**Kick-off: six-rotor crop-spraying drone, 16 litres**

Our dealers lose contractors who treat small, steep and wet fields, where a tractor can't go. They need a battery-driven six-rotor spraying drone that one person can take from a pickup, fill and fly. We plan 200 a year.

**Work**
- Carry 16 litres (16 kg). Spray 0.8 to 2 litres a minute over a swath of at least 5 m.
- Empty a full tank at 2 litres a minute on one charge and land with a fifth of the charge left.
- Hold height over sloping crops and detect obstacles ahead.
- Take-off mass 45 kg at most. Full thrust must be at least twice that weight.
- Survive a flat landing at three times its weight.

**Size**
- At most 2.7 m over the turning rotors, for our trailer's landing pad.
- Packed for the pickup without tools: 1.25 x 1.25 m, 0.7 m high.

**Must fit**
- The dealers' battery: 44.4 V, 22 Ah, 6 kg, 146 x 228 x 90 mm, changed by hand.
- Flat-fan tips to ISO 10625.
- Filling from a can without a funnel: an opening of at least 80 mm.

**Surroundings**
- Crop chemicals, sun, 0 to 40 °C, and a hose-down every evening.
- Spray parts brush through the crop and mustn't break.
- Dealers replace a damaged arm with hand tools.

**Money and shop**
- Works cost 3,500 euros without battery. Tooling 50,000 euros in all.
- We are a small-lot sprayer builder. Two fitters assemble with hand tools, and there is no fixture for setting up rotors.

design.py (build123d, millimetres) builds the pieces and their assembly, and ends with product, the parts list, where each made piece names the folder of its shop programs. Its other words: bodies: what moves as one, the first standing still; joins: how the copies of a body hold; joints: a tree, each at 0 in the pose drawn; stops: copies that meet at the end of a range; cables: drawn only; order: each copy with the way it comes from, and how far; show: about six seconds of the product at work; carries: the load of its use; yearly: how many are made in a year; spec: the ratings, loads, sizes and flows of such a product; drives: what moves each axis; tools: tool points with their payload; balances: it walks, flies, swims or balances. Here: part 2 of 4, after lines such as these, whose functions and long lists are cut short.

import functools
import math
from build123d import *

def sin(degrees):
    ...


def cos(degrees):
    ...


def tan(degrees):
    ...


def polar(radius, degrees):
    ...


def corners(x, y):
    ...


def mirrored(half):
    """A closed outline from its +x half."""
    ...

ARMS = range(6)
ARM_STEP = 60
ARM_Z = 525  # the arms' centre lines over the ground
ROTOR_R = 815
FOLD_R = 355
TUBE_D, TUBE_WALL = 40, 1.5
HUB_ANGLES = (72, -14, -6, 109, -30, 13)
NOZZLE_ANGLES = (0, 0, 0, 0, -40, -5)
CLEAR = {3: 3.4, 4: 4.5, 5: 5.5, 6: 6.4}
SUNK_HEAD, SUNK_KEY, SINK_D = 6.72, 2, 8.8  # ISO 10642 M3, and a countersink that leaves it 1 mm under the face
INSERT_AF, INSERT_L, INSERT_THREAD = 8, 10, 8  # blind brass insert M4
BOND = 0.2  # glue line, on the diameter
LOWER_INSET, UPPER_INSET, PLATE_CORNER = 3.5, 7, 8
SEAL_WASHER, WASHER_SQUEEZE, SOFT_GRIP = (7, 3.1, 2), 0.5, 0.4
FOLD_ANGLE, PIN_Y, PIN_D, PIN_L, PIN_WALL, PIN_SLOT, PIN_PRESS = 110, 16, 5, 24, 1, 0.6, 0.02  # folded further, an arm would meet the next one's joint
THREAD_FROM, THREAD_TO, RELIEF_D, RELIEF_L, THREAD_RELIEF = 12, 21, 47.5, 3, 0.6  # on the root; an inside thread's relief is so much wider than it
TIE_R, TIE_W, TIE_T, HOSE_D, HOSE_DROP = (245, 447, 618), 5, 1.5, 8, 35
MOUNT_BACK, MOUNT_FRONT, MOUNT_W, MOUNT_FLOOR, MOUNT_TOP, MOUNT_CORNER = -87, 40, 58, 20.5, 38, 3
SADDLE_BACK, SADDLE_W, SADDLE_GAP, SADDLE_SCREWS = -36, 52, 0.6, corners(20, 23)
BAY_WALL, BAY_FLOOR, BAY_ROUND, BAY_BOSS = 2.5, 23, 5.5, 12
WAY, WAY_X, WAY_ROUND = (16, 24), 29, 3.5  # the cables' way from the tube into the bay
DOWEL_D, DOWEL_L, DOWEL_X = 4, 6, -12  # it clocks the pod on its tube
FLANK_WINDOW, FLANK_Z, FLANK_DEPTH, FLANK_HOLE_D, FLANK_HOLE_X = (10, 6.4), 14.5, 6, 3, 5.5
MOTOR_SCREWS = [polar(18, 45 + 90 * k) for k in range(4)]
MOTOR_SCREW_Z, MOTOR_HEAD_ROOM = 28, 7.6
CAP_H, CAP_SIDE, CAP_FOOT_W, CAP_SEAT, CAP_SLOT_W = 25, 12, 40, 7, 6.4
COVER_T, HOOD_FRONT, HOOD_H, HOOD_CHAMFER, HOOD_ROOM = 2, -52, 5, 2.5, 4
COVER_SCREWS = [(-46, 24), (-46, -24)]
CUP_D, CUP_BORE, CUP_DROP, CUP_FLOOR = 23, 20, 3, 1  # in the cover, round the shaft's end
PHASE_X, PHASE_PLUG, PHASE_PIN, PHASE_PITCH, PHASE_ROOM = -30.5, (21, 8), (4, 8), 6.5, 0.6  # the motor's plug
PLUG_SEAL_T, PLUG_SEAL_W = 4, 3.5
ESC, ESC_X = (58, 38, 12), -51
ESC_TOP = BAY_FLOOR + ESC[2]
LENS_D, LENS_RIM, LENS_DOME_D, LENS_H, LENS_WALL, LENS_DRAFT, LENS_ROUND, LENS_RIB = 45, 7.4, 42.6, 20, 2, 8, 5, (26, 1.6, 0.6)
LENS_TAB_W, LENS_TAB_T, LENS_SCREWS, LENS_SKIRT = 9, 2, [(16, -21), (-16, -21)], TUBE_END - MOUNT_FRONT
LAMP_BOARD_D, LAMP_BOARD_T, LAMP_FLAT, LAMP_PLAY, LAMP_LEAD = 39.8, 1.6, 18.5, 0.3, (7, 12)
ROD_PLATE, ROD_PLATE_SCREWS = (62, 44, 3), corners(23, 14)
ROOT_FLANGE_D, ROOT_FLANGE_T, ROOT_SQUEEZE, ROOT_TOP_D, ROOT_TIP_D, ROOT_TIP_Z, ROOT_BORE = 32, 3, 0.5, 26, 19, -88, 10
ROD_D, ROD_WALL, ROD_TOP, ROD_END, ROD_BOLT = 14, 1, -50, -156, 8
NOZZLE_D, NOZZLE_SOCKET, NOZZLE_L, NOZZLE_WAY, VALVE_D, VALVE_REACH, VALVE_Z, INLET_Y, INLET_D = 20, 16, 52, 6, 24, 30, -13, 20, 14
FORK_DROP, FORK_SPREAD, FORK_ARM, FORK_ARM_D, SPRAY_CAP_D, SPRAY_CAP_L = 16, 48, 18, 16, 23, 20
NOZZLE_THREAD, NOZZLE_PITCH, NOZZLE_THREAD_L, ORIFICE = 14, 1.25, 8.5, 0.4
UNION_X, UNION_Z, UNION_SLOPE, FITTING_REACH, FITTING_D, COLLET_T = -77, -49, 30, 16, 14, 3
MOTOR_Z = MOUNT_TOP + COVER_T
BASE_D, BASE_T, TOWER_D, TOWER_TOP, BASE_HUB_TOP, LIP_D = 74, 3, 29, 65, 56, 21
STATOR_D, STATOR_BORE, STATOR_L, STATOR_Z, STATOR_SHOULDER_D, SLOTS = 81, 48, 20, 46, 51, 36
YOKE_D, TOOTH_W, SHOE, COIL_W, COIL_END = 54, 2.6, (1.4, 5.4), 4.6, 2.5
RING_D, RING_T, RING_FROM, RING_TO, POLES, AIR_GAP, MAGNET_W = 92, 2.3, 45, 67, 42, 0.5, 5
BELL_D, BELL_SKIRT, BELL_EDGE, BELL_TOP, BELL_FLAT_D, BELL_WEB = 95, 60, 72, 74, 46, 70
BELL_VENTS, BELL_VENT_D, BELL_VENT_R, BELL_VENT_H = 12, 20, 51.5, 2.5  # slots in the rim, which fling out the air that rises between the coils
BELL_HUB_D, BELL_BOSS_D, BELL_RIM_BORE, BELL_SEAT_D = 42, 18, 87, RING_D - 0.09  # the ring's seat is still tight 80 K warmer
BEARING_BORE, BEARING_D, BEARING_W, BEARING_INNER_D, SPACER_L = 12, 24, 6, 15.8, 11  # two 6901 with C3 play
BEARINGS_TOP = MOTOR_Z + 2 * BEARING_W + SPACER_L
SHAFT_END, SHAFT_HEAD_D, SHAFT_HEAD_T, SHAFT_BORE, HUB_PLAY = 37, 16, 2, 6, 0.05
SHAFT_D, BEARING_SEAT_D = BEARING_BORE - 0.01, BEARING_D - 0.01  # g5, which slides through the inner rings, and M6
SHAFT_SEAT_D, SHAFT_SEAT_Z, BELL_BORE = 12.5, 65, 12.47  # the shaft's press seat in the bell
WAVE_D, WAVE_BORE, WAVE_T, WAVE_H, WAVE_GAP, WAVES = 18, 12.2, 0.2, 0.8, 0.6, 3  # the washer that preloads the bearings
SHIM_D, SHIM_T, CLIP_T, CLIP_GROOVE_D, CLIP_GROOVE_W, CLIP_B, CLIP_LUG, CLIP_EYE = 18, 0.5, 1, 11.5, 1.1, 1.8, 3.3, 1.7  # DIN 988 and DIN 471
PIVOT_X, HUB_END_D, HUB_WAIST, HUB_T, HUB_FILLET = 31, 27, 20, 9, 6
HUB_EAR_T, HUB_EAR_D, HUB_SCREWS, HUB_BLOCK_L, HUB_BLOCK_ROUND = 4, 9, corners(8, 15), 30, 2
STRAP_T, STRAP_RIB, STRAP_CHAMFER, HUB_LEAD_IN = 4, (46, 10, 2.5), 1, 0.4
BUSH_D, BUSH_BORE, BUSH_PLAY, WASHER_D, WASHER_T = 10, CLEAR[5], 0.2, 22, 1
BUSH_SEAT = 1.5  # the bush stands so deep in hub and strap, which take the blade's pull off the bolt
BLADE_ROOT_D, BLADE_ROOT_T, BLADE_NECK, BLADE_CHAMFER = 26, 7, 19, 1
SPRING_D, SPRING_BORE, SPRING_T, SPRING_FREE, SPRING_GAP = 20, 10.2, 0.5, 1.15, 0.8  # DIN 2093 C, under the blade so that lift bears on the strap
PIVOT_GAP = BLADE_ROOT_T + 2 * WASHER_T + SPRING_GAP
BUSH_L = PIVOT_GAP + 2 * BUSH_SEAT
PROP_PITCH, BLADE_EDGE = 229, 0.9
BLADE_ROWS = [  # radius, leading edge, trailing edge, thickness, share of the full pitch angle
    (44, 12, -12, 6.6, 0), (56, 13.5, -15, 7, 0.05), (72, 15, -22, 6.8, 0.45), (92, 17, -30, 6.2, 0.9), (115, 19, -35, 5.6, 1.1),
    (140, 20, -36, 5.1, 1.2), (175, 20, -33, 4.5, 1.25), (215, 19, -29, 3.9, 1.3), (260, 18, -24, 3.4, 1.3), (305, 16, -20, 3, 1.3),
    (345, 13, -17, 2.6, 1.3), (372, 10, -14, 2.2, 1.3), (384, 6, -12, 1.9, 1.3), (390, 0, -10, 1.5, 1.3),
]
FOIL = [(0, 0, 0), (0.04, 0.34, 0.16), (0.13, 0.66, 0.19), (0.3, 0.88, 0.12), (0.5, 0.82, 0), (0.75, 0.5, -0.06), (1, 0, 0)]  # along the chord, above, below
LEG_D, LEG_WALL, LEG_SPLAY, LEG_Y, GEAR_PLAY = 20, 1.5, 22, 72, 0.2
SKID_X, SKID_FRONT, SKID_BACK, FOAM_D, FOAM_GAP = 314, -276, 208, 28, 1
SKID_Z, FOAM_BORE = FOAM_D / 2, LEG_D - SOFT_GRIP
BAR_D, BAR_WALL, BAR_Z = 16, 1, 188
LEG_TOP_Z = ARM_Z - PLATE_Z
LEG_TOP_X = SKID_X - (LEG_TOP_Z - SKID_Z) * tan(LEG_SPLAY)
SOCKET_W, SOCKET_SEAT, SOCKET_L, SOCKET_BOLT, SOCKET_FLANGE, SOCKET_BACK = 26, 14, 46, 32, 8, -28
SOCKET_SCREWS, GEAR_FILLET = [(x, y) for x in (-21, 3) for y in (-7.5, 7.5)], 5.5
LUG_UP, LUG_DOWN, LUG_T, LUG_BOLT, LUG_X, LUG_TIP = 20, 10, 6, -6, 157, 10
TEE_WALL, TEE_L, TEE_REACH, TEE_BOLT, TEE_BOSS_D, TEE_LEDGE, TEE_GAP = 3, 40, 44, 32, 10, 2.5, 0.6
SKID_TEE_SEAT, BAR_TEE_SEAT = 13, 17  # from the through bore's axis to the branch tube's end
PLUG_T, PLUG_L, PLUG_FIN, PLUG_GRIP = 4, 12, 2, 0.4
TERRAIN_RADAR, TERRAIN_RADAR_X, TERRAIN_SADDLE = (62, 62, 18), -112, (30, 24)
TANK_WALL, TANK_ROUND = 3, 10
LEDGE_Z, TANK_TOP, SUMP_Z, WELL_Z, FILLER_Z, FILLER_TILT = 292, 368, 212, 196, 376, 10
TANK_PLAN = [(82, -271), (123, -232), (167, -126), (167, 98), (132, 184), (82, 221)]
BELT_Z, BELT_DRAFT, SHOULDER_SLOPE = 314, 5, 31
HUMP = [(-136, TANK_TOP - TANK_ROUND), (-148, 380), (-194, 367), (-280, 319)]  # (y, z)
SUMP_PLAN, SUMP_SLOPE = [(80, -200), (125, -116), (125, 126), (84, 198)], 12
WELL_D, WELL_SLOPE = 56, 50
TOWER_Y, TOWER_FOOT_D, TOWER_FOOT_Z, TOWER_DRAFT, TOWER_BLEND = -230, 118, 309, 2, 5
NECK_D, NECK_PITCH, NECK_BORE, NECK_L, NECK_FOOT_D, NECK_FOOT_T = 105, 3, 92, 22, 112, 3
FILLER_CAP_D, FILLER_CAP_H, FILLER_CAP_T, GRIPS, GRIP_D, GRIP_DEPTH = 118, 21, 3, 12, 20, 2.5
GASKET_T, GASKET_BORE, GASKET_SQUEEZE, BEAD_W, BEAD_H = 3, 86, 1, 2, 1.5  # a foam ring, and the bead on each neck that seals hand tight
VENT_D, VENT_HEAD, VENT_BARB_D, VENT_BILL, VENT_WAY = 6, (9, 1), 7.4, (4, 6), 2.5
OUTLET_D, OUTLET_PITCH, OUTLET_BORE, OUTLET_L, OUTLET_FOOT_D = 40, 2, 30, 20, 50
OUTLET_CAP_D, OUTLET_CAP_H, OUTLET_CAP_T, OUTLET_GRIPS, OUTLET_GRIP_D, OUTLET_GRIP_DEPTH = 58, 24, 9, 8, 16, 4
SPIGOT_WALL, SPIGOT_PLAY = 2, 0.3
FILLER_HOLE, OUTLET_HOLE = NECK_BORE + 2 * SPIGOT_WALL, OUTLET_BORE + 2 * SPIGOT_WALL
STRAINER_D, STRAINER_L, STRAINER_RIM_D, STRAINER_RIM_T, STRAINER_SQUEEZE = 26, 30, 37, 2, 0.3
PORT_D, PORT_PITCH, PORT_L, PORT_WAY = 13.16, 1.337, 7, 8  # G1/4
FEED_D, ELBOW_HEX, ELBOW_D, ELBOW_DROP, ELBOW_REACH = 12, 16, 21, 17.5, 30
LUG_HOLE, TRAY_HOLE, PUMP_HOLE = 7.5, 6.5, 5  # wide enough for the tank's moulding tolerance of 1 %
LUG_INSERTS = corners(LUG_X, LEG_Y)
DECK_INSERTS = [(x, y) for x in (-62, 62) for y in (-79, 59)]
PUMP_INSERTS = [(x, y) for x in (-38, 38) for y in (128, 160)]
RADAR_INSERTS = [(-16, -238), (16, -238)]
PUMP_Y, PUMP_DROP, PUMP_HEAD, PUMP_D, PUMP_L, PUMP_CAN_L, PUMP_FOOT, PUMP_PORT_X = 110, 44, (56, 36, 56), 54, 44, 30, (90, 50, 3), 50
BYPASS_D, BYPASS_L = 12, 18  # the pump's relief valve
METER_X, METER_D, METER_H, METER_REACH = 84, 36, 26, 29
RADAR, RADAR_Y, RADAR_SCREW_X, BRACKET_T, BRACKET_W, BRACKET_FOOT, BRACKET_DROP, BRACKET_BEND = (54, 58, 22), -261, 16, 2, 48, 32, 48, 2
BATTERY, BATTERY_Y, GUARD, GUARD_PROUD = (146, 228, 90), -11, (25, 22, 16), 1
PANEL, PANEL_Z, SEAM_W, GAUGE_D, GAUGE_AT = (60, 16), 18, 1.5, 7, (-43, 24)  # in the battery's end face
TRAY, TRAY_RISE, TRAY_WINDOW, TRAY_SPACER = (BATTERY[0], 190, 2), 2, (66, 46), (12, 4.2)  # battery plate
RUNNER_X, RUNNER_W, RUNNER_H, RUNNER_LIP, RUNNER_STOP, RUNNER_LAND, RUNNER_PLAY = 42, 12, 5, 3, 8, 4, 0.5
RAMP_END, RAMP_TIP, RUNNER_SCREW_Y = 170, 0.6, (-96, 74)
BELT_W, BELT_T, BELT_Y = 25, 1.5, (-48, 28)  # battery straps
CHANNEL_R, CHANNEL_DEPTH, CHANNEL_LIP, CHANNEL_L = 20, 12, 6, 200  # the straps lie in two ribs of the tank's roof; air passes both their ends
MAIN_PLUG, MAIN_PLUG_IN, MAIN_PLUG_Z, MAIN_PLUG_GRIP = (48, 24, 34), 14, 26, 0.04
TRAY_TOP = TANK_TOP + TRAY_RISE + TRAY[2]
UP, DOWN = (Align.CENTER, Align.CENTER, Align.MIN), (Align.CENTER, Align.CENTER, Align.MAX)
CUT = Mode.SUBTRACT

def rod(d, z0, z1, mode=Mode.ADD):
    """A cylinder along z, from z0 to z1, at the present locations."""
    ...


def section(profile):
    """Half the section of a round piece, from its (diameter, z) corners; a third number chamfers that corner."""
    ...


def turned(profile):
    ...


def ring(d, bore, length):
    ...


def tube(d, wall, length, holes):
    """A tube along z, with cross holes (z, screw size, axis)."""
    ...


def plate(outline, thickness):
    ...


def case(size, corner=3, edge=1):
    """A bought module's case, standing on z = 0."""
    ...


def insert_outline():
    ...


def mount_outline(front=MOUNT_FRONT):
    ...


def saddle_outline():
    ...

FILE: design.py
def bay_outline():
    """The speed controller's bay, with bosses for the motor's and the cover's screws."""
    half = MOUNT_W / 2 - BAY_WALL
    with BuildSketch() as outline:
        with Locations(((MOUNT_BACK + MOUNT_FRONT) / 2, 0)):
            Rectangle(MOUNT_FRONT - MOUNT_BACK - 2 * BAY_WALL, 2 * half)
        for places, d in ((MOTOR_SCREWS, BAY_BOSS), (COVER_SCREWS, BAY_BOSS / 2 + 1)):
            for x, y in places:
                SlotCenterPoint((x, math.copysign(MOUNT_W, y)), (x, y), d, mode=CUT)
        offset(amount=-BAY_ROUND)
        offset(amount=BAY_ROUND)  # round inside corners
    return outline.sketch


def way_outline():
    with BuildSketch() as outline:
        with Locations((WAY_X, 0)):
            RectangleRounded(*WAY, WAY_ROUND)
    return outline.sketch


def flank_windows():
    """The saddle screws' threads run out into these."""
    with BuildSketch() as windows:
        with GridLocations(2 * SADDLE_SCREWS[0][0], 0, 2, 1):
            SlotOverall(*FLANK_WINDOW, rotation=90)
    return windows.sketch


FLANKS = [Plane((0, side * SADDLE_W / 2, FLANK_Z), x_dir=(1, 0, 0), z_dir=(0, side, 0)) for side in (1, -1)]
TAP_DEPTH, ROD_PLATE_TAP = 9, 6  # blind M3 holes


def make_motor_mount():
    with BuildPart() as mount:
        extrude(Plane.XY.offset(MOUNT_FLOOR) * mount_outline(), MOUNT_TOP - MOUNT_FLOOR)
        extrude(Plane.XY.offset(SADDLE_GAP / 2) * saddle_outline(), MOUNT_FLOOR - SADDLE_GAP / 2)
        with Locations(Plane.YZ):
            rod(TUBE_D, SADDLE_BACK, MOUNT_FRONT, CUT)
        extrude(Plane.XY.offset(BAY_FLOOR) * bay_outline(), MOUNT_TOP, mode=CUT)
        extrude(way_outline(), BAY_FLOOR, mode=CUT)
        with Locations(*MOTOR_SCREWS):
            rod(MOTOR_HEAD_ROOM, 0, MOTOR_SCREW_Z, CUT)
            rod(CLEAR[4], 0, MOUNT_TOP, CUT)
        with Locations(*SADDLE_SCREWS):
            rod(3, 0, FLANK_Z, CUT)
        with Locations((DOWEL_X, 0)):
            rod(DOWEL_D - PIN_PRESS, 0, BAY_FLOOR, CUT)
        for flank in FLANKS:
            extrude(flank * flank_windows(), -FLANK_DEPTH, mode=CUT)
            with Locations(flank), GridLocations(2 * FLANK_HOLE_X, 0, 2, 1):
                rod(FLANK_HOLE_D, -FLANK_DEPTH, 0, CUT)
        with Locations(*COVER_SCREWS):
            rod(3, MOUNT_TOP - TAP_DEPTH, MOUNT_TOP, CUT)
    return mount.part


CAP_SECTION = mirrored([(SADDLE_W / 2, -SADDLE_GAP / 2), (SADDLE_W / 2, -CAP_SIDE), (CAP_FOOT_W / 2, -CAP_SIDE - (SADDLE_W - CAP_FOOT_W) / 2), (CAP_FOOT_W / 2, -CAP_H)])
ROOT_SEAT_D, ROOT_SEAT_DEPTH = ROOT_FLANGE_D + 3, ROOT_FLANGE_T - ROOT_SQUEEZE


def cap_slots():
    with BuildSketch() as slots:
        for x, y in SADDLE_SCREWS:
            SlotCenterPoint((x, y + math.copysign(CAP_SLOT_W / 2, y)), (x, y), CAP_SLOT_W)
    return slots.sketch


def make_clamp_cap():
    with BuildPart() as cap:
        with BuildSketch(Plane.YZ.offset(SADDLE_BACK)):
            Polygon(*CAP_SECTION, align=None)
            Circle(TUBE_D / 2, mode=CUT)
        extrude(amount=MOUNT_FRONT - SADDLE_BACK, dir=(1, 0, 0))
        extrude(Plane.XY.offset(-CAP_H) * cap_slots(), CAP_H - CAP_SEAT, mode=CUT)
        with Locations(*SADDLE_SCREWS):
            rod(CLEAR[3], -CAP_H, 0, CUT)
        rod(ROOT_SEAT_D, -CAP_H, ROOT_SEAT_DEPTH - CAP_H, CUT)
        with Locations(*ROD_PLATE_SCREWS):
            rod(3, -CAP_H, ROD_PLATE_TAP - CAP_H, CUT)
        with Locations(Plane.YZ.offset(MOUNT_FRONT)), Locations(*LENS_SCREWS):
            rod(3, -TAP_DEPTH, 0, CUT)
    return cap.part


def hood_room_outline():
    with BuildSketch() as outline:
        with Locations(((MOUNT_BACK + HOOD_FRONT) / 2, 0)):
            RectangleRounded(HOOD_FRONT - MOUNT_BACK - 3 * BAY_WALL, MOUNT_W - 3 * BAY_WALL, BAY_ROUND)
    return outline.sketch


def phase_outline(play=0):
    with BuildSketch() as outline:
        with Locations((PHASE_X, 0)):
            SlotOverall(PHASE_PLUG[0] + play, PHASE_PLUG[1] + play, rotation=90)
    return outline.sketch


def make_pod_cover():
    """It shuts the bay and retains the lower bearing; its cup keeps the leads from the shaft, and its hood is hollow."""
    with BuildPart() as cover:
        extrude(mount_outline(), COVER_T)
        extrude(mount_outline(HOOD_FRONT), COVER_T + HOOD_H)
        chamfer(cover.faces().sort_by(Axis.Z)[-1].edges(), HOOD_CHAMFER)
        extrude(hood_room_outline(), HOOD_ROOM, mode=CUT)
        rod(CUP_D, -CUP_DROP, 0)
        rod(CUP_BORE, CUP_FLOOR - CUP_DROP, COVER_T, CUT)
        extrude(phase_outline(PHASE_ROOM), COVER_T, mode=CUT)
        for places, d in ((MOTOR_SCREWS, CLEAR[4]), (COVER_SCREWS, CLEAR[3])):
            with Locations(*places):
                rod(d, 0, COVER_T, CUT)
    return cover.part


PHASE_PINS = [(PHASE_X, k * PHASE_PITCH) for k in (-1, 0, 1)]


def make_speed_controller():
    """As it lies in the pod, with the three phase sockets in its top."""
    with BuildPart() as controller:
        with Locations((ESC_X, 0, BAY_FLOOR)):
            add(case(ESC, 4))
        with Locations(*PHASE_PINS):
            rod(PHASE_PIN[0], ESC_TOP - PHASE_PIN[1] - 1, ESC_TOP, CUT)
    return controller.part


def make_phase_plug():
    """It is potted in the motor's base, and enters the controller as the motor is set down."""
    with BuildPart() as plug:
        extrude(Plane.XY.offset(ESC_TOP) * phase_outline(), STATOR_Z - COIL_END - ESC_TOP)
        with Locations(*PHASE_PINS):
            rod(PHASE_PIN[0], ESC_TOP - PHASE_PIN[1], ESC_TOP)
        chamfer(plug.edges().group_by(Axis.Z)[0], 0.8)
    return plug.part


def plug_seal_outline():
    with BuildSketch() as outline:
        add(phase_outline(2 * PLUG_SEAL_W))
        add(phase_outline(-SOFT_GRIP), mode=CUT)
    return outline.sketch


def make_plug_seal():
    return plate(plug_seal_outline(), PLUG_SEAL_T)


def lamp_outline(play=0):
    """Round, with a flat that keys it in the lens."""
    with BuildSketch() as outline:
        Circle((LAMP_BOARD_D + play) / 2)
        with Locations((0, -LAMP_FLAT - play / 2)):
            Rectangle(LAMP_BOARD_D, LAMP_BOARD_D, align=(Align.CENTER, Align.MAX), mode=CUT)
    return outline.sketch


def make_lens():
    """Its skirt goes over the tube's end, and the lamp board lies between the two."""
    with BuildPart() as lens:
        with BuildSketch():
            Circle(LENS_DOME_D / 2)
        extrude(amount=LENS_H, taper=LENS_DRAFT)
        fillet(lens.faces().sort_by(Axis.Z)[-1].edges(), LENS_ROUND)
        offset(amount=-LENS_WALL, openings=lens.faces().sort_by(Axis.Z)[0])
        with BuildSketch():
            Circle(LENS_D / 2)
        extrude(amount=LENS_RIM, taper=1)
        with BuildSketch():
            SlotCenterPoint((0, LENS_SCREWS[0][1]), LENS_SCREWS[0], LENS_TAB_W)
            with Locations(*LENS_SCREWS):
                Circle(CLEAR[3] / 2, mode=CUT)
        extrude(amount=LENS_TAB_T)
        with BuildSketch():
            Circle(LENS_DOME_D / 2 - LENS_WALL / cos(LENS_DRAFT))
        extrude(amount=LENS_RIM, taper=LENS_DRAFT, mode=CUT)
        with BuildSketch():
            Circle(TUBE_D / 2 + BOND)
        extrude(amount=LENS_SKIRT, taper=1, mode=CUT)
        extrude(lamp_outline(LAMP_PLAY), LENS_SKIRT + LAMP_BOARD_T, mode=CUT)
        for turn in (0, 90):
            with BuildSketch(Plane.XY.offset(LENS_H)):
                Rectangle(*LENS_RIB[:2], rotation=turn)
            extrude(amount=LENS_RIB[2], taper=LENS_DRAFT)
    return lens.part


def make_lamp_board():
    return plate(lamp_outline(), LAMP_BOARD_T)


def rod_plate_outline():
    with BuildSketch() as outline:
        RectangleRounded(*ROD_PLATE[:2], MOUNT_CORNER)
        Circle(ROOT_TOP_D / 2 + 0.25, mode=CUT)
        with Locations(*ROD_PLATE_SCREWS):
            Circle(CLEAR[3] / 2, mode=CUT)
    return outline.sketch


def make_rod_plate():
    return plate(rod_plate_outline(), ROD_PLATE[2])


def make_rod_root():
    """The rubber cone that lets the rod give way in the crop; z = 0 under its flange."""
    tip, seat = ROOT_TIP_Z + CAP_H, ROD_TOP + CAP_H
    return turned([
        (ROOT_BORE, ROOT_FLANGE_T), (ROOT_FLANGE_D, ROOT_FLANGE_T), (ROOT_FLANGE_D, 0), (ROOT_TOP_D, 0), (ROOT_TOP_D, -ROD_PLATE[2] - 1),
        (ROOT_TIP_D, tip), (ROD_D + BOND, tip), (ROD_D + BOND, seat), (ROOT_BORE, seat),
    ])


ROD_HOLES = [(ROD_BOLT, 3, (1, 0, 0))]


def make_drop_rod():
    return tube(ROD_D, ROD_WALL, ROD_TOP - ROD_END, ROD_HOLES)


def make_nozzle_body():
    """Socket for the rod above z = 0, anti-drip valve toward the body, push-in inlet pointing up."""
    valve, inlet = Plane((0, 0, VALVE_Z), z_dir=(-1, 0, 0)), Plane((0, 0, VALVE_Z), z_dir=(0, 1, 0))
    with BuildPart() as body:
        rod(NOZZLE_D, -NOZZLE_L, NOZZLE_SOCKET)
        rod(NOZZLE_D + 4, 8 - NOZZLE_L, 20 - NOZZLE_L)
        rod(NOZZLE_THREAD, -NOZZLE_L - NOZZLE_THREAD_L, 0)
        with Locations(valve):
            rod(NOZZLE_D - 4, 0, VALVE_REACH)
            rod(VALVE_D, VALVE_REACH / 2, VALVE_REACH)
        with Locations(inlet):
            rod(INLET_D - 2, 0, INLET_Y)
        with Locations((0, INLET_Y, VALVE_Z)):
            rod(INLET_D, -INLET_D / 2, FITTING_REACH)
            rod(HOSE_D + 0.2, 0, FITTING_REACH, CUT)
        with Locations(inlet):
            rod(NOZZLE_WAY, 0, INLET_Y, CUT)
        rod(NOZZLE_WAY + 1, -NOZZLE_L - NOZZLE_THREAD_L, VALVE_Z + NOZZLE_WAY, CUT)
        rod(ROD_D + BOND, 0, NOZZLE_SOCKET, CUT)
        with Locations(Plane((0, 0, ROD_BOLT), z_dir=(1, 0, 0))):
            rod(CLEAR[3], -NOZZLE_D, NOZZLE_D, CUT)
    return body.part


FORK_ARMS = [Pos(0, 0, -FORK_DROP) * Rot(0, 180 + side * FORK_SPREAD, 0) for side in (1, -1)]


def make_nozzle_fork():
    with BuildPart() as fork:
        revolve(section([(0, 0), (VALVE_D + 2, 0, 1), (VALVE_D + 2, -9, 1), (NOZZLE_D, -9), (NOZZLE_D, -FORK_DROP - 6, 3), (0, -FORK_DROP - 6)]), Axis.Z)
        with Locations(*FORK_ARMS):
            rod(FORK_ARM_D, 0, FORK_ARM)
            rod(NOZZLE_THREAD, 0, FORK_ARM + NOZZLE_THREAD_L)
        with Locations(*FORK_ARMS):
            rod(NOZZLE_WAY - 1, 0, FORK_ARM + NOZZLE_THREAD_L, CUT)
        rod(NOZZLE_WAY + 1, -FORK_DROP - 3, 0, CUT)
        rod(NOZZLE_THREAD, -NOZZLE_THREAD_L - 1, 0, CUT)
    return fork.part


def make_spray_cap():
    """A cap nut with two wings and a flat-fan tip."""
    with BuildPart() as cap:
        revolve(section([(0, 0), (SPRAY_CAP_D, 0, 1), (SPRAY_CAP_D, SPRAY_CAP_L - 4, 2.5), (NOZZLE_WAY + 3, SPRAY_CAP_L - 4), (NOZZLE_WAY + 3, SPRAY_CAP_L, 1.5), (0, SPRAY_CAP_L)]), Axis.Z)
        with Locations((0, 0, 1)):
            Box(3, SPRAY_CAP_D + 11, SPRAY_CAP_L - 8, align=UP)
        rod(NOZZLE_THREAD, 0, NOZZLE_THREAD_L + 1, CUT)
        rod(NOZZLE_WAY - 1, 0, SPRAY_CAP_L - 3, CUT)
        rod(ORIFICE, 0, SPRAY_CAP_L, CUT)
    return cap.part


def make_fitting(ways):
    """A push-in fitting for 8 mm hose, with a mouth toward each of the ways."""
    mouths = [Plane((0, 0, 0), z_dir=way) for way in ways]
    with BuildPart() as fitting:
        Box(FITTING_D - 3, FITTING_D - 3, FITTING_D - 3)
        with Locations(*mouths):
            rod(FITTING_D - 4, 0, FITTING_REACH)
            rod(FITTING_D, FITTING_D / 2 + 0.5, FITTING_REACH)
            rod(FITTING_D - 1, FITTING_REACH + 1, FITTING_REACH + COLLET_T)
            rod(FITTING_D - 4, FITTING_REACH, FITTING_REACH + 1)
        Box(HOSE_D + 0.6, HOSE_D + 0.6, HOSE_D + 0.6, mode=CUT)
        with Locations(*mouths):
            rod(HOSE_D + 0.2, 0, FITTING_REACH + COLLET_T, CUT)
    return fitting.part


UNION_WAYS, TEE_WAYS, MANIFOLD_WAYS = [(1, 0, 0), (-1, 0, 0)], [(1, 0, 0), (-1, 0, 0), (0, -1, 0)], [(0, 0, 1), (0, 0, -1), (0, 1, 0), (0, -1, 0)]

# ================================================================ motor
BASE_PROFILE = [
    (BEARING_SEAT_D, MOTOR_Z, 0.3), (BASE_D, MOTOR_Z), (BASE_D, MOTOR_Z + BASE_T), (STATOR_SHOULDER_D, MOTOR_Z + BASE_T), (STATOR_SHOULDER_D, STATOR_Z), (STATOR_BORE - 0.04, STATOR_Z),
    (STATOR_BORE - 0.04, BASE_HUB_TOP, 0.5), (TOWER_D, BASE_HUB_TOP), (TOWER_D, TOWER_TOP, 0.5), (LIP_D, TOWER_TOP), (LIP_D, BEARINGS_TOP), (BEARING_SEAT_D, BEARINGS_TOP),
]
BASE_HOLES, BASE_HOLE_D = [polar(19, 90 * k) for k in range(4)], 7  # to save weight


def make_motor_base():
    with BuildPart() as base:
        revolve(section(BASE_PROFILE), Axis.Z)
        for places, d in ((MOTOR_SCREWS, 4), (BASE_HOLES, BASE_HOLE_D)):
            with Locations(*places):
                rod(d, MOTOR_Z, BASE_HUB_TOP, CUT)
        extrude(Plane.XY.offset(MOTOR_Z) * phase_outline(BOND), BASE_T, mode=CUT)
    return base.part


BELL_BOSS_Z = BEARINGS_TOP + WAVE_GAP
BELL_INSIDE = [
    (BELL_BORE, BELL_BOSS_Z), (BELL_BOSS_D, BELL_BOSS_Z), (BELL_BOSS_D, RING_TO), (BELL_HUB_D, RING_TO), (BELL_HUB_D, BELL_WEB),
    (BELL_RIM_BORE, BELL_WEB), (BELL_RIM_BORE, RING_TO), (BELL_SEAT_D, RING_TO), (BELL_SEAT_D, BELL_SKIRT, 0.3),
]
BELL_OUTSIDE = [(BELL_D, BELL_SKIRT), (BELL_D, BELL_EDGE, 1.2), (BELL_FLAT_D, BELL_TOP), (BELL_BORE, BELL_TOP, 0.5)]


def make_bell():
    with BuildPart() as bell:
        revolve(section(BELL_INSIDE + BELL_OUTSIDE), Axis.Z)
        with Locations(*HUB_SCREWS):
            rod(3, RING_TO, BELL_TOP, CUT)
        with PolarLocations(BELL_VENT_R, BELL_VENTS):
            rod(BELL_VENT_D, BELL_WEB - BELL_VENT_H, BELL_WEB, CUT)
    return bell.part


CLIP_Z = MOTOR_Z - SHIM_T


def shaft_profile(stock=0):
    """The circlip's groove, the journal, the bell's seat, and a relief for the grinding wheel under the head; stock is on the diameter."""
    journal, seat, head = SHAFT_D + stock, SHAFT_SEAT_D + stock, SHAFT_HEAD_D - HUB_PLAY + stock
    groove, relief = [[(d, z - CLIP_GROOVE_W), (CLIP_GROOVE_D, z - CLIP_GROOVE_W), (CLIP_GROOVE_D, z)] for d, z in ((journal, CLIP_Z), (seat, BELL_TOP))]
    return [
        (SHAFT_BORE, SHAFT_END), (journal, SHAFT_END, 0.5 + stock / 2), *groove, (journal, CLIP_Z), (journal, SHAFT_SEAT_Z - 1), (seat, SHAFT_SEAT_Z), *relief,
        (head, BELL_TOP), (head, BELL_TOP + SHAFT_HEAD_T, 0.5 + stock / 2), (SHAFT_BORE, BELL_TOP + SHAFT_HEAD_T),
    ]


SPACER_PROFILE = [(LIP_D, 0), (BEARING_D - 0.2, 0, 0.3), (BEARING_D - 0.2, SPACER_L, 0.3), (LIP_D, SPACER_L)]


def make_motor_shaft():
    return turned(shaft_profile())


def make_bearing_spacer():
    return turned(SPACER_PROFILE)


def stator_outline():
    with BuildSketch() as outline:
        Circle(YOKE_D / 2)
        with PolarLocations((YOKE_D + STATOR_D) / 4 - 0.5, SLOTS):
            Rectangle((STATOR_D - YOKE_D) / 2, TOOTH_W)
        with PolarLocations((STATOR_D - SHOE[0]) / 2, SLOTS):
            Rectangle(*SHOE)
        Circle(STATOR_BORE / 2, mode=CUT)
    return outline.sketch


def make_stator():
    return plate(stator_outline(), STATOR_L)


def make_windings():
    """A coil on each tooth, joined by the ring of their leads."""
    inner, outer = YOKE_D / 2 + 0.5, STATOR_D / 2 - SHOE[0] - 0.3
    with BuildPart() as windings:
        with PolarLocations((inner + outer) / 2, SLOTS), Locations((0, 0, STATOR_L / 2)):
            Box(outer - inner, COIL_W, STATOR_L + 2 * COIL_END)
            Box(outer - inner, TOOTH_W, STATOR_L, mode=CUT)
        with BuildSketch(Plane.XY.offset(-COIL_END)):
            Circle(4 - PHASE_X)
            Circle(inner - 0.2, mode=CUT)
        extrude(amount=COIL_END / 2)
    return windings.part


def make_magnet_ring():
    inner = STATOR_D / 2 + AIR_GAP
    with BuildPart() as magnets:
        rod(RING_D, RING_FROM, RING_TO)
        rod(RING_D - 2 * RING_T, RING_FROM, RING_TO, CUT)
        with BuildSketch(Plane.XY.offset(STATOR_Z)), PolarLocations(inner, POLES):
            Rectangle(RING_D / 2 - RING_T / 2 - inner, MAGNET_W, align=(Align.MIN, Align.CENTER))
        extrude(amount=STATOR_L)
    return magnets.part


# ================================================================ propeller
PIVOTS = [(PIVOT_X, 0), (-PIVOT_X, 0)]


def hub_outline(ears=False):
    with BuildSketch() as outline:
        Rectangle(2 * PIVOT_X, HUB_WAIST)
        with Locations(*PIVOTS):
            Circle(HUB_END_D / 2)
        if ears:
            RectangleRounded(2 * HUB_SCREWS[0][0] + HUB_EAR_D, 2 * HUB_SCREWS[0][1] + HUB_EAR_D, HUB_EAR_D / 2)
        fillet([v for v in outline.vertices() if abs(abs(v.Y) - HUB_WAIST / 2) < 0.01], HUB_FILLET / 1.7)
    return outline.sketch


def hub_block_outline():
    with BuildSketch() as outline:
        RectangleRounded(HUB_BLOCK_L, HUB_WAIST, HUB_BLOCK_ROUND)
    return outline.sketch


def make_hub():
    with BuildPart() as hub:
        extrude(hub_outline(ears=True), HUB_EAR_T)
        extrude(hub_outline(), HUB_T)
        extrude(hub_block_outline(), HUB_T + PIVOT_GAP)
        rod(SHAFT_HEAD_D, 0, HUB_T + PIVOT_GAP, CUT)
        Cone(SHAFT_HEAD_D / 2 + HUB_LEAD_IN, SHAFT_HEAD_D / 2, HUB_LEAD_IN, align=UP, mode=CUT)
        with Locations(*HUB_SCREWS):
            rod(CLEAR[3], 0, HUB_EAR_T, CUT)
        with Locations(*PIVOTS):
            rod(5, 0, HUB_T, CUT)
            rod(BUSH_D, HUB_T - BUSH_SEAT, HUB_T, CUT)
    return hub.part


def rib_outline():
    with BuildSketch() as outline:
        SlotOverall(*STRAP_RIB[:2])
    return outline.sketch


def make_strap():
    with BuildPart() as strap:
        extrude(hub_outline(), STRAP_T)
        chamfer(strap.faces().sort_by(Axis.Z)[-1].edges(), STRAP_CHAMFER)
        extrude(rib_outline(), STRAP_T + STRAP_RIB[2])
        chamfer(strap.faces().sort_by(Axis.Z)[-1].edges(), STRAP_CHAMFER)
        with Locations(*PIVOTS):
            rod(CLEAR[5], 0, STRAP_T, CUT)
            rod(BUSH_D, 0, BUSH_SEAT, CUT)
    return strap.part


BUSH_PROFILE = [(BUSH_BORE, 0), (BUSH_D - BUSH_PLAY, 0, 0.3), (BUSH_D - BUSH_PLAY, BUSH_L, 0.3), (BUSH_BORE, BUSH_L)]


def make_pivot_bush():
    return turned(BUSH_PROFILE)


def make_blade_washer():
    return ring(WASHER_D, BUSH_D, WASHER_T)


def make_disc_spring():
    """Unloaded, standing on its inner edge; in its gap it presses with 225 N."""
    return turned([(SPRING_BORE, 0), (SPRING_D, SPRING_FREE - SPRING_T), (SPRING_D, SPRING_FREE), (SPRING_BORE, SPRING_T)])


def blade_slope(radius, share):
    return tan(share * math.degrees(math.atan(PROP_PITCH / (2 * math.pi * radius))))


def make_blade(hand=1):
    """Along +x from its pivot; hand 1 turns anticlockwise, seen from above."""
    with BuildPart() as blade:
        for radius, lead, trail, thickness, share in BLADE_ROWS:
            slope, body = blade_slope(radius, share), thickness - BLADE_EDGE
            camber = min(share, 1)
            chord = [(lead + (trail - lead) * f, up * camber + (up + down) / 2 * (1 - camber), down * camber + (up + down) / 2 * (1 - camber)) for f, up, down in FOIL]
            with BuildSketch(Plane.YZ.offset(radius - PIVOT_X)):
                with BuildLine():
                    back = Spline(*[(y, y * slope + BLADE_EDGE / 2 + up * body) for y, up, _ in chord])
                    face = Spline(*[(y, y * slope - BLADE_EDGE / 2 - down * body) for y, _, down in chord])
                    Line(back @ 0, face @ 0)
                    Line(back @ 1, face @ 1)
                make_face()
        loft()
        with BuildPart() as root:
            with BuildSketch():
                Circle(BLADE_ROOT_D / 2)
                Rectangle(BLADE_NECK, BLADE_ROOT_D, align=(Align.MIN, Align.CENTER))
            extrude(amount=BLADE_ROOT_T / 2, both=True)
            chamfer(root.edges().filter_by(Plane.XY), BLADE_CHAMFER)
        rod(BUSH_D, -BLADE_ROOT_T, BLADE_ROOT_T, CUT)
        if hand < 0:
            mirror(about=Plane.XZ, mode=Mode.REPLACE)
    return blade.part


def make_blade_ccw():
    return make_blade(1)


def make_blade_cw():
    return make_blade(-1)

# ================================================================ landing gear
def down_leg(z):
    """How far down the leg, from the lower plate, height z lies."""
    return (LEG_TOP_Z - z) / cos(LEG_SPLAY)


def leg_x(z):
    return LEG_TOP_X + down_leg(z) * sin(LEG_SPLAY)


def on_leg(along, across):
    """(x, z) of a point so far down the leg and so far outboard of its axis."""
    return (along * sin(LEG_SPLAY) + across * cos(LEG_SPLAY), -along * cos(LEG_SPLAY) + across * sin(LEG_SPLAY))


LEG_L = down_leg(SKID_Z) - SKID_TEE_SEAT - SOCKET_SEAT
LEG_HOLES = [(s - SOCKET_SEAT, 4, axis) for s, axis in ((SOCKET_BOLT, (0, 1, 0)), (down_leg(LEDGE_Z) + LUG_BOLT, (0, 1, 0)), (down_leg(BAR_Z), (0, 1, 0)), (down_leg(SKID_Z) - TEE_BOLT, (1, 0, 0)))]
BAR_L = 2 * (leg_x(BAR_Z) - BAR_TEE_SEAT)
BAR_HOLES = [(z, 4, (0, 1, 0)) for z in (TEE_BOLT - BAR_TEE_SEAT, BAR_L - TEE_BOLT + BAR_TEE_SEAT)]
SKID_L = SKID_BACK - SKID_FRONT
SKID_HOLES = [(y - SKID_FRONT, 4, (1, 0, 0)) for y in (-LEG_Y, LEG_Y)]
FOAM_FROM = LEG_Y + TEE_L / 2 + FOAM_GAP
LEG_AXIS = Plane((0, 0, 0), x_dir=(0, 0, 1), z_dir=(*on_leg(1, 0), 0))  # in a socket or lug, whose y is up


def make_leg():
    return tube(LEG_D, LEG_WALL, LEG_L, LEG_HOLES)


def make_cross_bar():
    return tube(BAR_D, BAR_WALL, BAR_L, BAR_HOLES)


def make_skid():
    return tube(LEG_D, LEG_WALL, SKID_L, SKID_HOLES)


def make_front_foam():
    return ring(FOAM_D, FOAM_BORE, -SKID_FRONT - FOAM_FROM)


def make_rear_foam():
    return ring(FOAM_D, FOAM_BORE, SKID_BACK - FOAM_FROM)


def make_skid_plug():
    """Three fins grip the tube's bore."""
    bore = LEG_D - 2 * LEG_WALL
    with BuildPart() as plug:
        revolve(section([(0, PLUG_T), (LEG_D, PLUG_T, 1.5), (LEG_D, 0), (bore - 3, 0), (bore - 3, -PLUG_L), (bore - 5.4, -PLUG_L), (bore - 5.4, 0), (0, 0)]), Axis.Z)
        with Locations(*[(0, 0, -PLUG_L * k / 3) for k in (1, 2, 3)]):
            add(ring(bore + 2 * PLUG_GRIP, bore - 3, PLUG_FIN))
    return plug.part


def socket_outline():
    half = SOCKET_W / 2
    corner = on_leg((SOCKET_FLANGE - half * sin(LEG_SPLAY)) / cos(LEG_SPLAY), -half)
    with BuildSketch() as outline:
        Polygon((SOCKET_BACK, 0), (SOCKET_BACK, -SOCKET_FLANGE), corner, on_leg(SOCKET_L, -half), on_leg(SOCKET_L, half), on_leg(SOCKET_SEAT, half), (half - 2, 0), align=None)
        fillet(outline.vertices().sort_by_distance((*corner, 0))[0], GEAR_FILLET)
    return outline.sketch


def make_leg_socket():
    with BuildPart() as socket:
        extrude(socket_outline(), SOCKET_W / 2, both=True)
        with Locations(LEG_AXIS):
            rod(LEG_D + GEAR_PLAY, SOCKET_SEAT, SOCKET_L, CUT)
        with Locations(on_leg(SOCKET_BOLT, 0)):
            rod(CLEAR[4], -SOCKET_W, SOCKET_W, CUT)
        with Locations(*[Plane((x, 0, z), z_dir=(0, -1, 0)) for x, z in SOCKET_SCREWS]):
            rod(4, 0, SOCKET_FLANGE, CUT)
    return socket.part


LUG_REACH = leg_x(LEDGE_Z) - LUG_X


def lug_outline():
    half, tip = SOCKET_W / 2, -LUG_REACH - LUG_TIP
    roots = [on_leg((depth - half * sin(LEG_SPLAY)) / cos(LEG_SPLAY), -half) for depth in (0, LUG_T)]
    with BuildSketch() as outline:
        Polygon((tip, 0), (tip, -LUG_T), roots[1], on_leg(LUG_DOWN, -half), on_leg(LUG_DOWN, half), on_leg(-LUG_UP, half), on_leg(-LUG_UP, -half), roots[0], align=None)
        fillet([outline.vertices().sort_by_distance((*root, 0))[0] for root in roots], GEAR_FILLET)
    return outline.sketch


def make_tank_lug():
    with BuildPart() as lug:
        extrude(lug_outline(), SOCKET_W / 2, both=True)
        with Locations(LEG_AXIS):
            rod(LEG_D + GEAR_PLAY, -LUG_UP, LUG_DOWN, CUT)
        with Locations(on_leg(LUG_BOLT, 0)):
            rod(CLEAR[4], -SOCKET_W, SOCKET_W, CUT)
        with Locations(Plane((-LUG_REACH, 0, 0), z_dir=(0, -1, 0))):
            rod(LUG_HOLE, 0, LUG_T, CUT)
    return lug.part


TEE_FLAT = LEG_D / 2 + TEE_WALL + 0.5  # the bolts' seats


def half_tee(branch_d, angle, seat):
    """Half a sleeve along x, with a branch at that angle; two bolts along z draw a pair of halves onto the tubes."""
    branch = Plane((0, 0, 0), x_dir=(0, 0, 1), z_dir=(*polar(1, angle), 0))
    with BuildPart() as piece:
        with Locations(Plane.YZ):
            rod(LEG_D + 2 * TEE_WALL, -TEE_L / 2, TEE_L / 2)
        with Locations(branch):
            rod(branch_d + 2 * TEE_WALL - 0.4, 0, TEE_REACH)
        with BuildSketch(), Locations((0, 0), polar(TEE_BOLT, angle)):
            Circle(TEE_BOSS_D / 2 + 0.5)
        extrude(amount=TEE_FLAT, taper=2)
        with Locations(Plane.YZ):
            rod(LEG_D, -TEE_L, TEE_L, CUT)
        with Locations(branch):
            rod(branch_d, seat, TEE_REACH, CUT)
            rod(branch_d - TEE_LEDGE, 0, seat, CUT)
        with Locations((0, 0), polar(TEE_BOLT, angle)):
            rod(CLEAR[4], 0, TEE_FLAT, CUT)
        split(bisect_by=Plane.XY.offset(TEE_GAP / 2))
    return piece.part


def make_skid_tee():
    return half_tee(LEG_D, 90, SKID_TEE_SEAT)


def make_bar_tee_left():
    return half_tee(BAR_D, 90 + LEG_SPLAY, BAR_TEE_SEAT)


def make_bar_tee_right():
    with BuildPart() as piece:
        mirror(make_bar_tee_left(), Plane.YZ)
    return piece.part


def make_terrain_radar():
    """It looks down from a clip on the cross bar, which runs along x."""
    length, d = TERRAIN_SADDLE
    with BuildPart() as radar:
        with Locations(Pos(0, 0, 1 - d / 2) * Rot(180, 0, 0)):
            add(case(TERRAIN_RADAR, 6, 2))
        with Locations(Plane.YZ):
            rod(d, -length / 2, length / 2)
            rod(BAR_D, -length, length, CUT)
        Box(length, 2, d, align=UP, mode=CUT)
    return radar.part


# ================================================================ tank
FILLER = Pos(0, TOWER_Y, FILLER_Z) * Rot(FILLER_TILT, 0, 0)
OUTLET = Pos(0, 0, WELL_Z) * Rot(180, 0, 0)
INSERTS = [*[Pos(x, y, z) * Rot(180, 0, 0) for places, z in ((LUG_INSERTS, LEDGE_Z), (PUMP_INSERTS, SUMP_Z), (RADAR_INSERTS, LEDGE_Z)) for x, y in places], *[Pos(x, y, TANK_TOP) for x, y in DECK_INSERTS]]


@functools.cache
def tank_cores():
    """Body, sump, well and filler tower, sharp-edged and smaller by TANK_ROUND all over."""
    ledge, deck, floor = LEDGE_Z + TANK_ROUND, TANK_TOP - TANK_ROUND, SUMP_Z + TANK_ROUND
    with BuildPart() as body:
        with BuildSketch(Plane.XY.offset(BELT_Z)) as belt:
            Polygon(*mirrored(TANK_PLAN), align=None)
        extrude(amount=HUMP[1][1] + 2 - BELT_Z, taper=SHOULDER_SLOPE)
        extrude(belt.sketch, BELT_Z - ledge, dir=(0, 0, -1), taper=BELT_DRAFT)
        with BuildSketch(Plane.YZ):
            Polygon((SKID_X, SUMP_Z), (SKID_X, deck), *HUMP, (HUMP[-1][0], SUMP_Z), align=None)
        extrude(amount=SKID_X, both=True, mode=Mode.INTERSECT)
    with BuildPart() as sump:
        with BuildSketch(Plane.XY.offset(ledge + TANK_ROUND)):
            Polygon(*mirrored(SUMP_PLAN), align=None)
        extrude(amount=floor - ledge - TANK_ROUND, taper=SUMP_SLOPE)
    with BuildPart() as well:
        rise = floor - WELL_Z
        revolve(section([(0, WELL_Z + TANK_ROUND), (WELL_D, WELL_Z + TANK_ROUND), (WELL_D + 2 * rise * tan(WELL_SLOPE), floor + TANK_ROUND), (0, floor + TANK_ROUND)]), Axis.Z)
    with BuildPart() as tower:
        with Locations((0, TOWER_Y, TOWER_FOOT_Z)):
            Cone(TOWER_FOOT_D / 2, TOWER_FOOT_D * (0.5 - tan(TOWER_DRAFT)), TOWER_FOOT_D, align=UP)
        split(bisect_by=Plane(FILLER).offset(-TANK_ROUND), keep=Keep.BOTTOM)
    return body.part, sump.part, well.part, tower.part


def roof_rib(y, inset):
    """The room that a rib takes from the roof: a trough with round ends."""
    with BuildPart() as rib:
        with BuildSketch(Plane.XY.offset(TANK_TOP + CHANNEL_R - CHANNEL_DEPTH)), Locations((0, y)):
            SlotOverall(CHANNEL_L + 2 * inset, 2 * (CHANNEL_R + inset))
            Rectangle(2 * CHANNEL_L, 2 * CHANNEL_R, align=(Align.CENTER, Align.MIN), mode=CUT)
        revolve(axis=Axis((0, y, TANK_TOP + CHANNEL_R - CHANNEL_DEPTH), (1, 0, 0)))
    return rib.part.solid()


@functools.cache
def tank_skin(inset=0):
    """The tank as one solid, so far inside its outer face."""
    body, sump, well, tower = [core.solid().offset_3d([], TANK_ROUND - inset) for core in tank_cores()]
    top = body + tower
    top = top.solid().fillet(TOWER_BLEND + inset, new_edges(body, tower, combined=top))
    channels = [roof_rib(y, inset) for y in BELT_Y]
    ribbed = top - channels
    ribbed = ribbed.solid().fillet(CHANNEL_LIP - inset, new_edges(top, *channels, combined=ribbed))
    return ribbed.fuse(sump, well)


def make_tank():
    skin, room, pocket = tank_skin(), tank_skin(TANK_WALL), plate(insert_outline(), -INSERT_L)
    with BuildPart() as boss:
        with BuildSketch():
            offset(insert_outline(), TANK_WALL)
        extrude(amount=-INSERT_L - TANK_WALL)
        chamfer(boss.faces().sort_by(Axis.Z)[0].edges(), 0.6 * TANK_WALL)
    with BuildPart() as tank:
        add(skin)
        add(room, mode=CUT)
        with Locations(*INSERTS):
            add(boss.part)
            add(pocket, mode=CUT)
        for place, d in ((FILLER, FILLER_HOLE), (OUTLET, OUTLET_HOLE)):
            with Locations(place):
                rod(d, -2 * TANK_WALL, 1, CUT)
    return tank.part


def neck_profile(d, pitch, bore, length, foot_d):
    """A spin-welded neck: foot, thread relief, thread, sealing bead, and the spigot that centres it."""
    root, thread = d - 1.3 * pitch, NECK_FOOT_T + 1.5 * pitch
    spigot = bore + 2 * SPIGOT_WALL - SPIGOT_PLAY
    return [
        (spigot, 0), (foot_d, 0), (foot_d, NECK_FOOT_T), (root, NECK_FOOT_T), (root, thread), (d, thread), (d, length - BEAD_H, 0.5 * pitch),
        (bore + 2 * BEAD_W, length - BEAD_H), (bore + BEAD_W, length), (bore, length), (bore, -TANK_WALL), (spigot, -TANK_WALL),
    ]


def cap_profile(d, height, top, thread, pitch, hole):
    """z = 0 at its inside ceiling, which presses on the gasket."""
    relief = 1.5 * pitch
    return [(hole, 0), (thread + THREAD_RELIEF, 0), (thread + THREAD_RELIEF, -relief), (thread, -relief), (thread, top - height), (d, top - height, 0.5), (d, top, 1.5), (hole, top)]


FILLER_NECK_PROFILE = neck_profile(NECK_D, NECK_PITCH, NECK_BORE, NECK_L, NECK_FOOT_D)
OUTLET_NECK_PROFILE = neck_profile(OUTLET_D, OUTLET_PITCH, OUTLET_BORE, OUTLET_L, OUTLET_FOOT_D)
FILLER_CAP_PROFILE = cap_profile(FILLER_CAP_D, FILLER_CAP_H, FILLER_CAP_T, NECK_D, NECK_PITCH, VENT_D)
OUTLET_CAP_PROFILE = cap_profile(OUTLET_CAP_D, OUTLET_CAP_H, OUTLET_CAP_T, OUTLET_D, OUTLET_PITCH, PORT_D)
GRIP_R, OUTLET_GRIP_R = (FILLER_CAP_D + GRIP_D) / 2 - GRIP_DEPTH, (OUTLET_CAP_D + OUTLET_GRIP_D) / 2 - OUTLET_GRIP_DEPTH


def make_filler_neck():
    return turned(FILLER_NECK_PROFILE)


def make_outlet_neck():
    return turned(OUTLET_NECK_PROFILE)


def make_filler_cap():
    with BuildPart() as cap:
        revolve(section(FILLER_CAP_PROFILE), Axis.Z)
        with PolarLocations(GRIP_R, GRIPS):
            rod(GRIP_D, -FILLER_CAP_H, FILLER_CAP_T, CUT)
    return cap.part


def make_vent_valve():
    """A duckbill in the filler cap: it lets air in as the tank empties, and no liquid out."""
    top, stem, (bill_d, bill_l) = FILLER_CAP_T + VENT_HEAD[1], VENT_D + SOFT_GRIP, VENT_BILL
    return turned([
        (VENT_WAY, top), (VENT_HEAD[0], top, 0.5), (VENT_HEAD[0], FILLER_CAP_T), (stem, FILLER_CAP_T), (stem, 0), (VENT_BARB_D, 0), (bill_d, -bill_l), (ORIFICE, -bill_l), (VENT_WAY, 2 - bill_l),
    ])


def make_outlet_cap():
    with BuildPart() as cap:
        revolve(section(OUTLET_CAP_PROFILE), Axis.Z)
        with PolarLocations(OUTLET_GRIP_R, OUTLET_GRIPS):
            rod(OUTLET_GRIP_D, -OUTLET_CAP_H, OUTLET_CAP_T, CUT)
    return cap.part


def gasket_outline():
    with BuildSketch() as outline:
        Circle((NECK_D + THREAD_RELIEF + SOFT_GRIP) / 2)
        Circle(GASKET_BORE / 2, mode=CUT)
    return outline.sketch


def make_filler_gasket():
    return plate(gasket_outline(), GASKET_T)


def make_strainer():
    """A thimble on a rubber rim, which is the outlet's gasket; its windows carry the mesh."""
    with BuildPart() as strainer:
        revolve(section([(STRAINER_D - 2, STRAINER_RIM_T), (STRAINER_RIM_D, STRAINER_RIM_T), (STRAINER_RIM_D, 0), (STRAINER_D, 0), (STRAINER_D, -STRAINER_L), (0, -STRAINER_L), (0, 1 - STRAINER_L), (STRAINER_D - 2, 1 - STRAINER_L)]), Axis.Z)
        with Locations((0, 0, -0.55 * STRAINER_L)), PolarLocations(STRAINER_D / 2, 8):
            Box(5, 6, 0.7 * STRAINER_L, mode=CUT)
    return strainer.part


def make_elbow():
    """Its thread points to -z, and the hose goes in from +x."""
    side = Plane.YZ.shift_origin((0, 0, ELBOW_DROP))
    with BuildPart() as elbow:
        with BuildSketch():
            RegularPolygon(ELBOW_HEX / 2, 6, major_radius=False)
        extrude(amount=5.5)
        rod(PORT_D, -PORT_L, 0)
        rod(ELBOW_HEX - 1, 0, ELBOW_DROP + ELBOW_D / 2 - 1)
        with Locations(side):
            rod(ELBOW_D, 0, ELBOW_REACH)
            rod(FEED_D + 0.2, 0, ELBOW_REACH, CUT)
        rod(PORT_WAY, -PORT_L, ELBOW_DROP + PORT_WAY / 2, CUT)
    return elbow.part


def make_flow_meter():
    with BuildPart() as meter:
        rod(METER_D, -METER_H / 2, METER_H / 2)
        chamfer(meter.edges().filter_by(GeomType.CIRCLE), 2)
        with Locations(Plane.YZ):
            rod(ELBOW_D - 2, -METER_REACH, METER_REACH)
            rod(FEED_D + 0.2, -METER_REACH, METER_REACH, CUT)
    return meter.part


def make_pump():
    """z = 0 under the tank, y = 0 at the ports: foot, valve head with its relief valve, and the motor's fixed part."""
    axis, foot_y = Plane((0, 0, -PUMP_DROP), z_dir=(0, 1, 0)), (PUMP_INSERTS[0][1] + PUMP_INSERTS[1][1]) / 2 - PUMP_Y
    with BuildPart() as pump:
        with Locations((0, 0, -PUMP_DROP)):
            Box(*PUMP_HEAD)
        fillet(pump.edges().filter_by(Axis.Y), 8)
        with Locations(axis):
            rod(PUMP_D, 0, PUMP_HEAD[1] / 2 + PUMP_L)
            rod(PUMP_D - 12, 0, PUMP_HEAD[1] / 2 + PUMP_L + PUMP_CAN_L - 4)
            rod(PUMP_D / 2, -PUMP_HEAD[1] / 2 - 8, 0)
            rod(BYPASS_D, -PUMP_HEAD[1] / 2 - BYPASS_L, 0)
        with Locations((0, foot_y, 0)):
            Box(*PUMP_FOOT, align=DOWN)
            Box(PUMP_D / 2, PUMP_FOOT[1] / 2, PUMP_DROP, align=DOWN)
        for side, hose in ((1, FEED_D), (-1, HOSE_D)):
            with Locations(Plane((0, 0, -PUMP_DROP), z_dir=(side, 0, 0))):
                rod(hose + 7, 0, PUMP_PORT_X)
                rod(hose + 0.2, PUMP_PORT_X - FITTING_REACH, PUMP_PORT_X, CUT)
        with Locations(*[(x, y - PUMP_Y) for x, y in PUMP_INSERTS]):
            rod(PUMP_HOLE, -PUMP_FOOT[2], 0, CUT)
    return pump.part


def make_pump_rotor():
    return turned([(PUMP_D - 11, 0), (PUMP_D, 0), (PUMP_D, PUMP_CAN_L, 2), (0, PUMP_CAN_L), (0, PUMP_CAN_L - 4.5), (PUMP_D - 11, PUMP_CAN_L - 4.5)])


def make_radar():
    """Its back on z = 0; the aerial's window is sunk into the front."""
    with BuildPart() as radar:
        add(case(RADAR))
        with Locations((0, 0, RADAR[2])):
            Box(RADAR[0] - 7, RADAR[1] - 7, 1, align=DOWN, mode=CUT)
        with Locations((RADAR_SCREW_X, 0), (-RADAR_SCREW_X, 0)):
            rod(3, 0, 8, CUT)
    return radar.part


RADAR_DROP = BRACKET_T + RADAR[1] / 2  # the radar's middle under the ledge


def make_radar_bracket():
    """z = 0 against the tank, y = 0 against the radar."""
    with BuildPart() as bracket:
        with BuildSketch(Plane.YZ) as angle:
            Polygon((0, 0), (0, -BRACKET_DROP), (BRACKET_T, -BRACKET_DROP), (BRACKET_T, -BRACKET_T), (BRACKET_FOOT, -BRACKET_T), (BRACKET_FOOT, 0), align=None)
            fillet(angle.vertices().sort_by_distance((BRACKET_T, -BRACKET_T, 0))[0], BRACKET_BEND)
            fillet(angle.vertices().sort_by_distance((0, 0, 0))[0], BRACKET_BEND + BRACKET_T)
        extrude(amount=BRACKET_W / 2, both=True)
        with Locations(*[(x, y - RADAR_Y) for x, y in RADAR_INSERTS]):
            rod(CLEAR[4], -BRACKET_T, 0, CUT)
        with Locations(*[Plane((side * RADAR_SCREW_X, 0, -RADAR_DROP), z_dir=(0, 1, 0)) for side in (1, -1)]):
            rod(CLEAR[3], 0, BRACKET_T, CUT)
    return bracket.part


def tray_outline():
    with BuildSketch() as outline:
        with Locations((0, BATTERY_Y)):
            RectangleRounded(*TRAY[:2], PLATE_CORNER)
            with GridLocations(0, TRAY_WINDOW[1] + 14, 1, 3):
                RectangleRounded(*TRAY_WINDOW, PLATE_CORNER, mode=CUT)
        with Locations(*DECK_INSERTS):
            Circle(TRAY_HOLE / 2, mode=CUT)
    return outline.sketch


RUNNER_SCREWS = [(x, y) for x in (RUNNER_X, -RUNNER_X) for y in RUNNER_SCREW_Y]


def make_battery_plate():
    with BuildPart() as tray:
        extrude(tray_outline(), TRAY[2])
        with Locations(*RUNNER_SCREWS):
            rod(3, 0, TRAY[2], CUT)
    return tray.part


def runner_outline():
    """As (y, z) from the plate's top. The battery slides up the ramp from the tank's roof, and drops in between the lip and the front stop."""
    front, back = [BATTERY_Y + side * (BATTERY[1] / 2 + RUNNER_PLAY) for side in (-1, 1)]
    step, roof, lip, stop = BATTERY_Y + TRAY[1] / 2 + RUNNER_LAND, TANK_TOP - TRAY_TOP, RUNNER_H + RUNNER_LIP, RUNNER_H + RUNNER_STOP
    with BuildSketch() as outline:
        Polygon((front - RUNNER_LAND, 0), (step, 0), (step, roof), (RAMP_END, roof), (RAMP_END, roof + RAMP_TIP), (back + RUNNER_LAND, lip), (back, lip), (back, RUNNER_H),
                (front, RUNNER_H), (front, stop), (front - 2 * RUNNER_LAND, stop), align=None)
    return outline.sketch


def make_battery_runner():
    with BuildPart() as runner:
        extrude(runner_outline(), RUNNER_W / 2, both=True)
        with Locations(*[Plane((y, RUNNER_H, 0), z_dir=(0, 1, 0)) for y in RUNNER_SCREW_Y]):
            CounterSinkHole(CLEAR[3] / 2, SINK_D / 2, RUNNER_H, 90)
    return runner.part


GUARDS = [Pos(x, y, z) for x, y in corners((BATTERY[0] - GUARD[0]) / 2 + GUARD_PROUD, (BATTERY[1] - GUARD[1]) / 2 + GUARD_PROUD) for z in (0, BATTERY[2] - GUARD[2] + GUARD_PROUD)]
MAIN_SOCKET = Pos(0, BATTERY[1] / 2 - MAIN_PLUG_IN, MAIN_PLUG_Z) * Rot(-90, 0, 0)


def make_battery():
    with BuildPart() as battery:
        Box(*BATTERY, align=UP)
        fillet(battery.edges(), 2)
        with Locations(*GUARDS):
            Box(*GUARD, align=UP, mode=CUT)
        with Locations(MAIN_SOCKET):
            add(case((MAIN_PLUG[0], MAIN_PLUG[1] - MAIN_PLUG_GRIP, MAIN_PLUG[2])), mode=CUT)
        with BuildSketch(Plane.XZ.offset(BATTERY[1] / 2).shift_origin((0, -BATTERY[1] / 2, BATTERY[2] / 2))):  # two panels, the case's seam and the gauge's button
            with Locations((0, PANEL_Z), (0, -PANEL_Z)):
                SlotOverall(*PANEL)
                SlotOverall(PANEL[0] - 2 * SEAM_W, PANEL[1] - 2 * SEAM_W, mode=CUT)
            Rectangle(BATTERY[0], SEAM_W)
            with Locations(GAUGE_AT):
                Circle(GAUGE_D / 2)
        extrude(amount=-1, mode=CUT)
    return battery.part


def make_battery_strap():
    """Round battery and plate; z = 0 under the plate."""
    height = BATTERY[2] + RUNNER_H + TRAY[2]
    with BuildPart() as strap:
        with BuildSketch(Plane.XZ), Locations((0, height / 2)):
            RectangleRounded(BATTERY[0] + 2 * BELT_T, height + 2 * BELT_T, BELT_T)
            Rectangle(BATTERY[0], height, mode=CUT)
        extrude(amount=BELT_W / 2, both=True)
    return strap.part


# ================================================================ places
FLIP, OUTWARD, INWARD, UPRIGHT, ACROSS = Rot(180, 0, 0), Rot(0, 90, 0), Rot(0, -90, 0), Rot(90, 0, 0), Plane.YZ.location
BODY = Pos(0, 0, ARM_Z)
ARM = [BODY * Rot(0, 0, ARM_STEP * k) for k in ARMS]
FOLD = [arm * Pos(FOLD_R, 0) for arm in ARM]
POD = [arm * Pos(ROTOR_R, 0) for arm in ARM]
ROTOR = [Pos(pod.position) * Rot(0, 0, angle) for pod, angle in zip(POD, HUB_ANGLES)]
HUB = [rotor * Pos(0, 0, BELL_TOP) for rotor in ROTOR]
PIVOT = [hub * Rot(0, 0, turn) * Pos(PIVOT_X, 0, HUB_T) for hub in HUB for turn in (0, 180)]
BLADE = [pivot * Pos(0, 0, SPRING_GAP + WASHER_T + BLADE_ROOT_T / 2) for pivot in PIVOT]
LAMP = [pod * Pos(MOUNT_FRONT, 0) * ACROSS for pod in POD]
NOZZLE = [pod * Pos(0, 0, ROD_END) for pod in POD]
FORK = [Pos(nozzle.position) * Pos(0, 0, -NOZZLE_L) * Rot(0, 0, angle) for nozzle, angle in zip(NOZZLE, NOZZLE_ANGLES)]
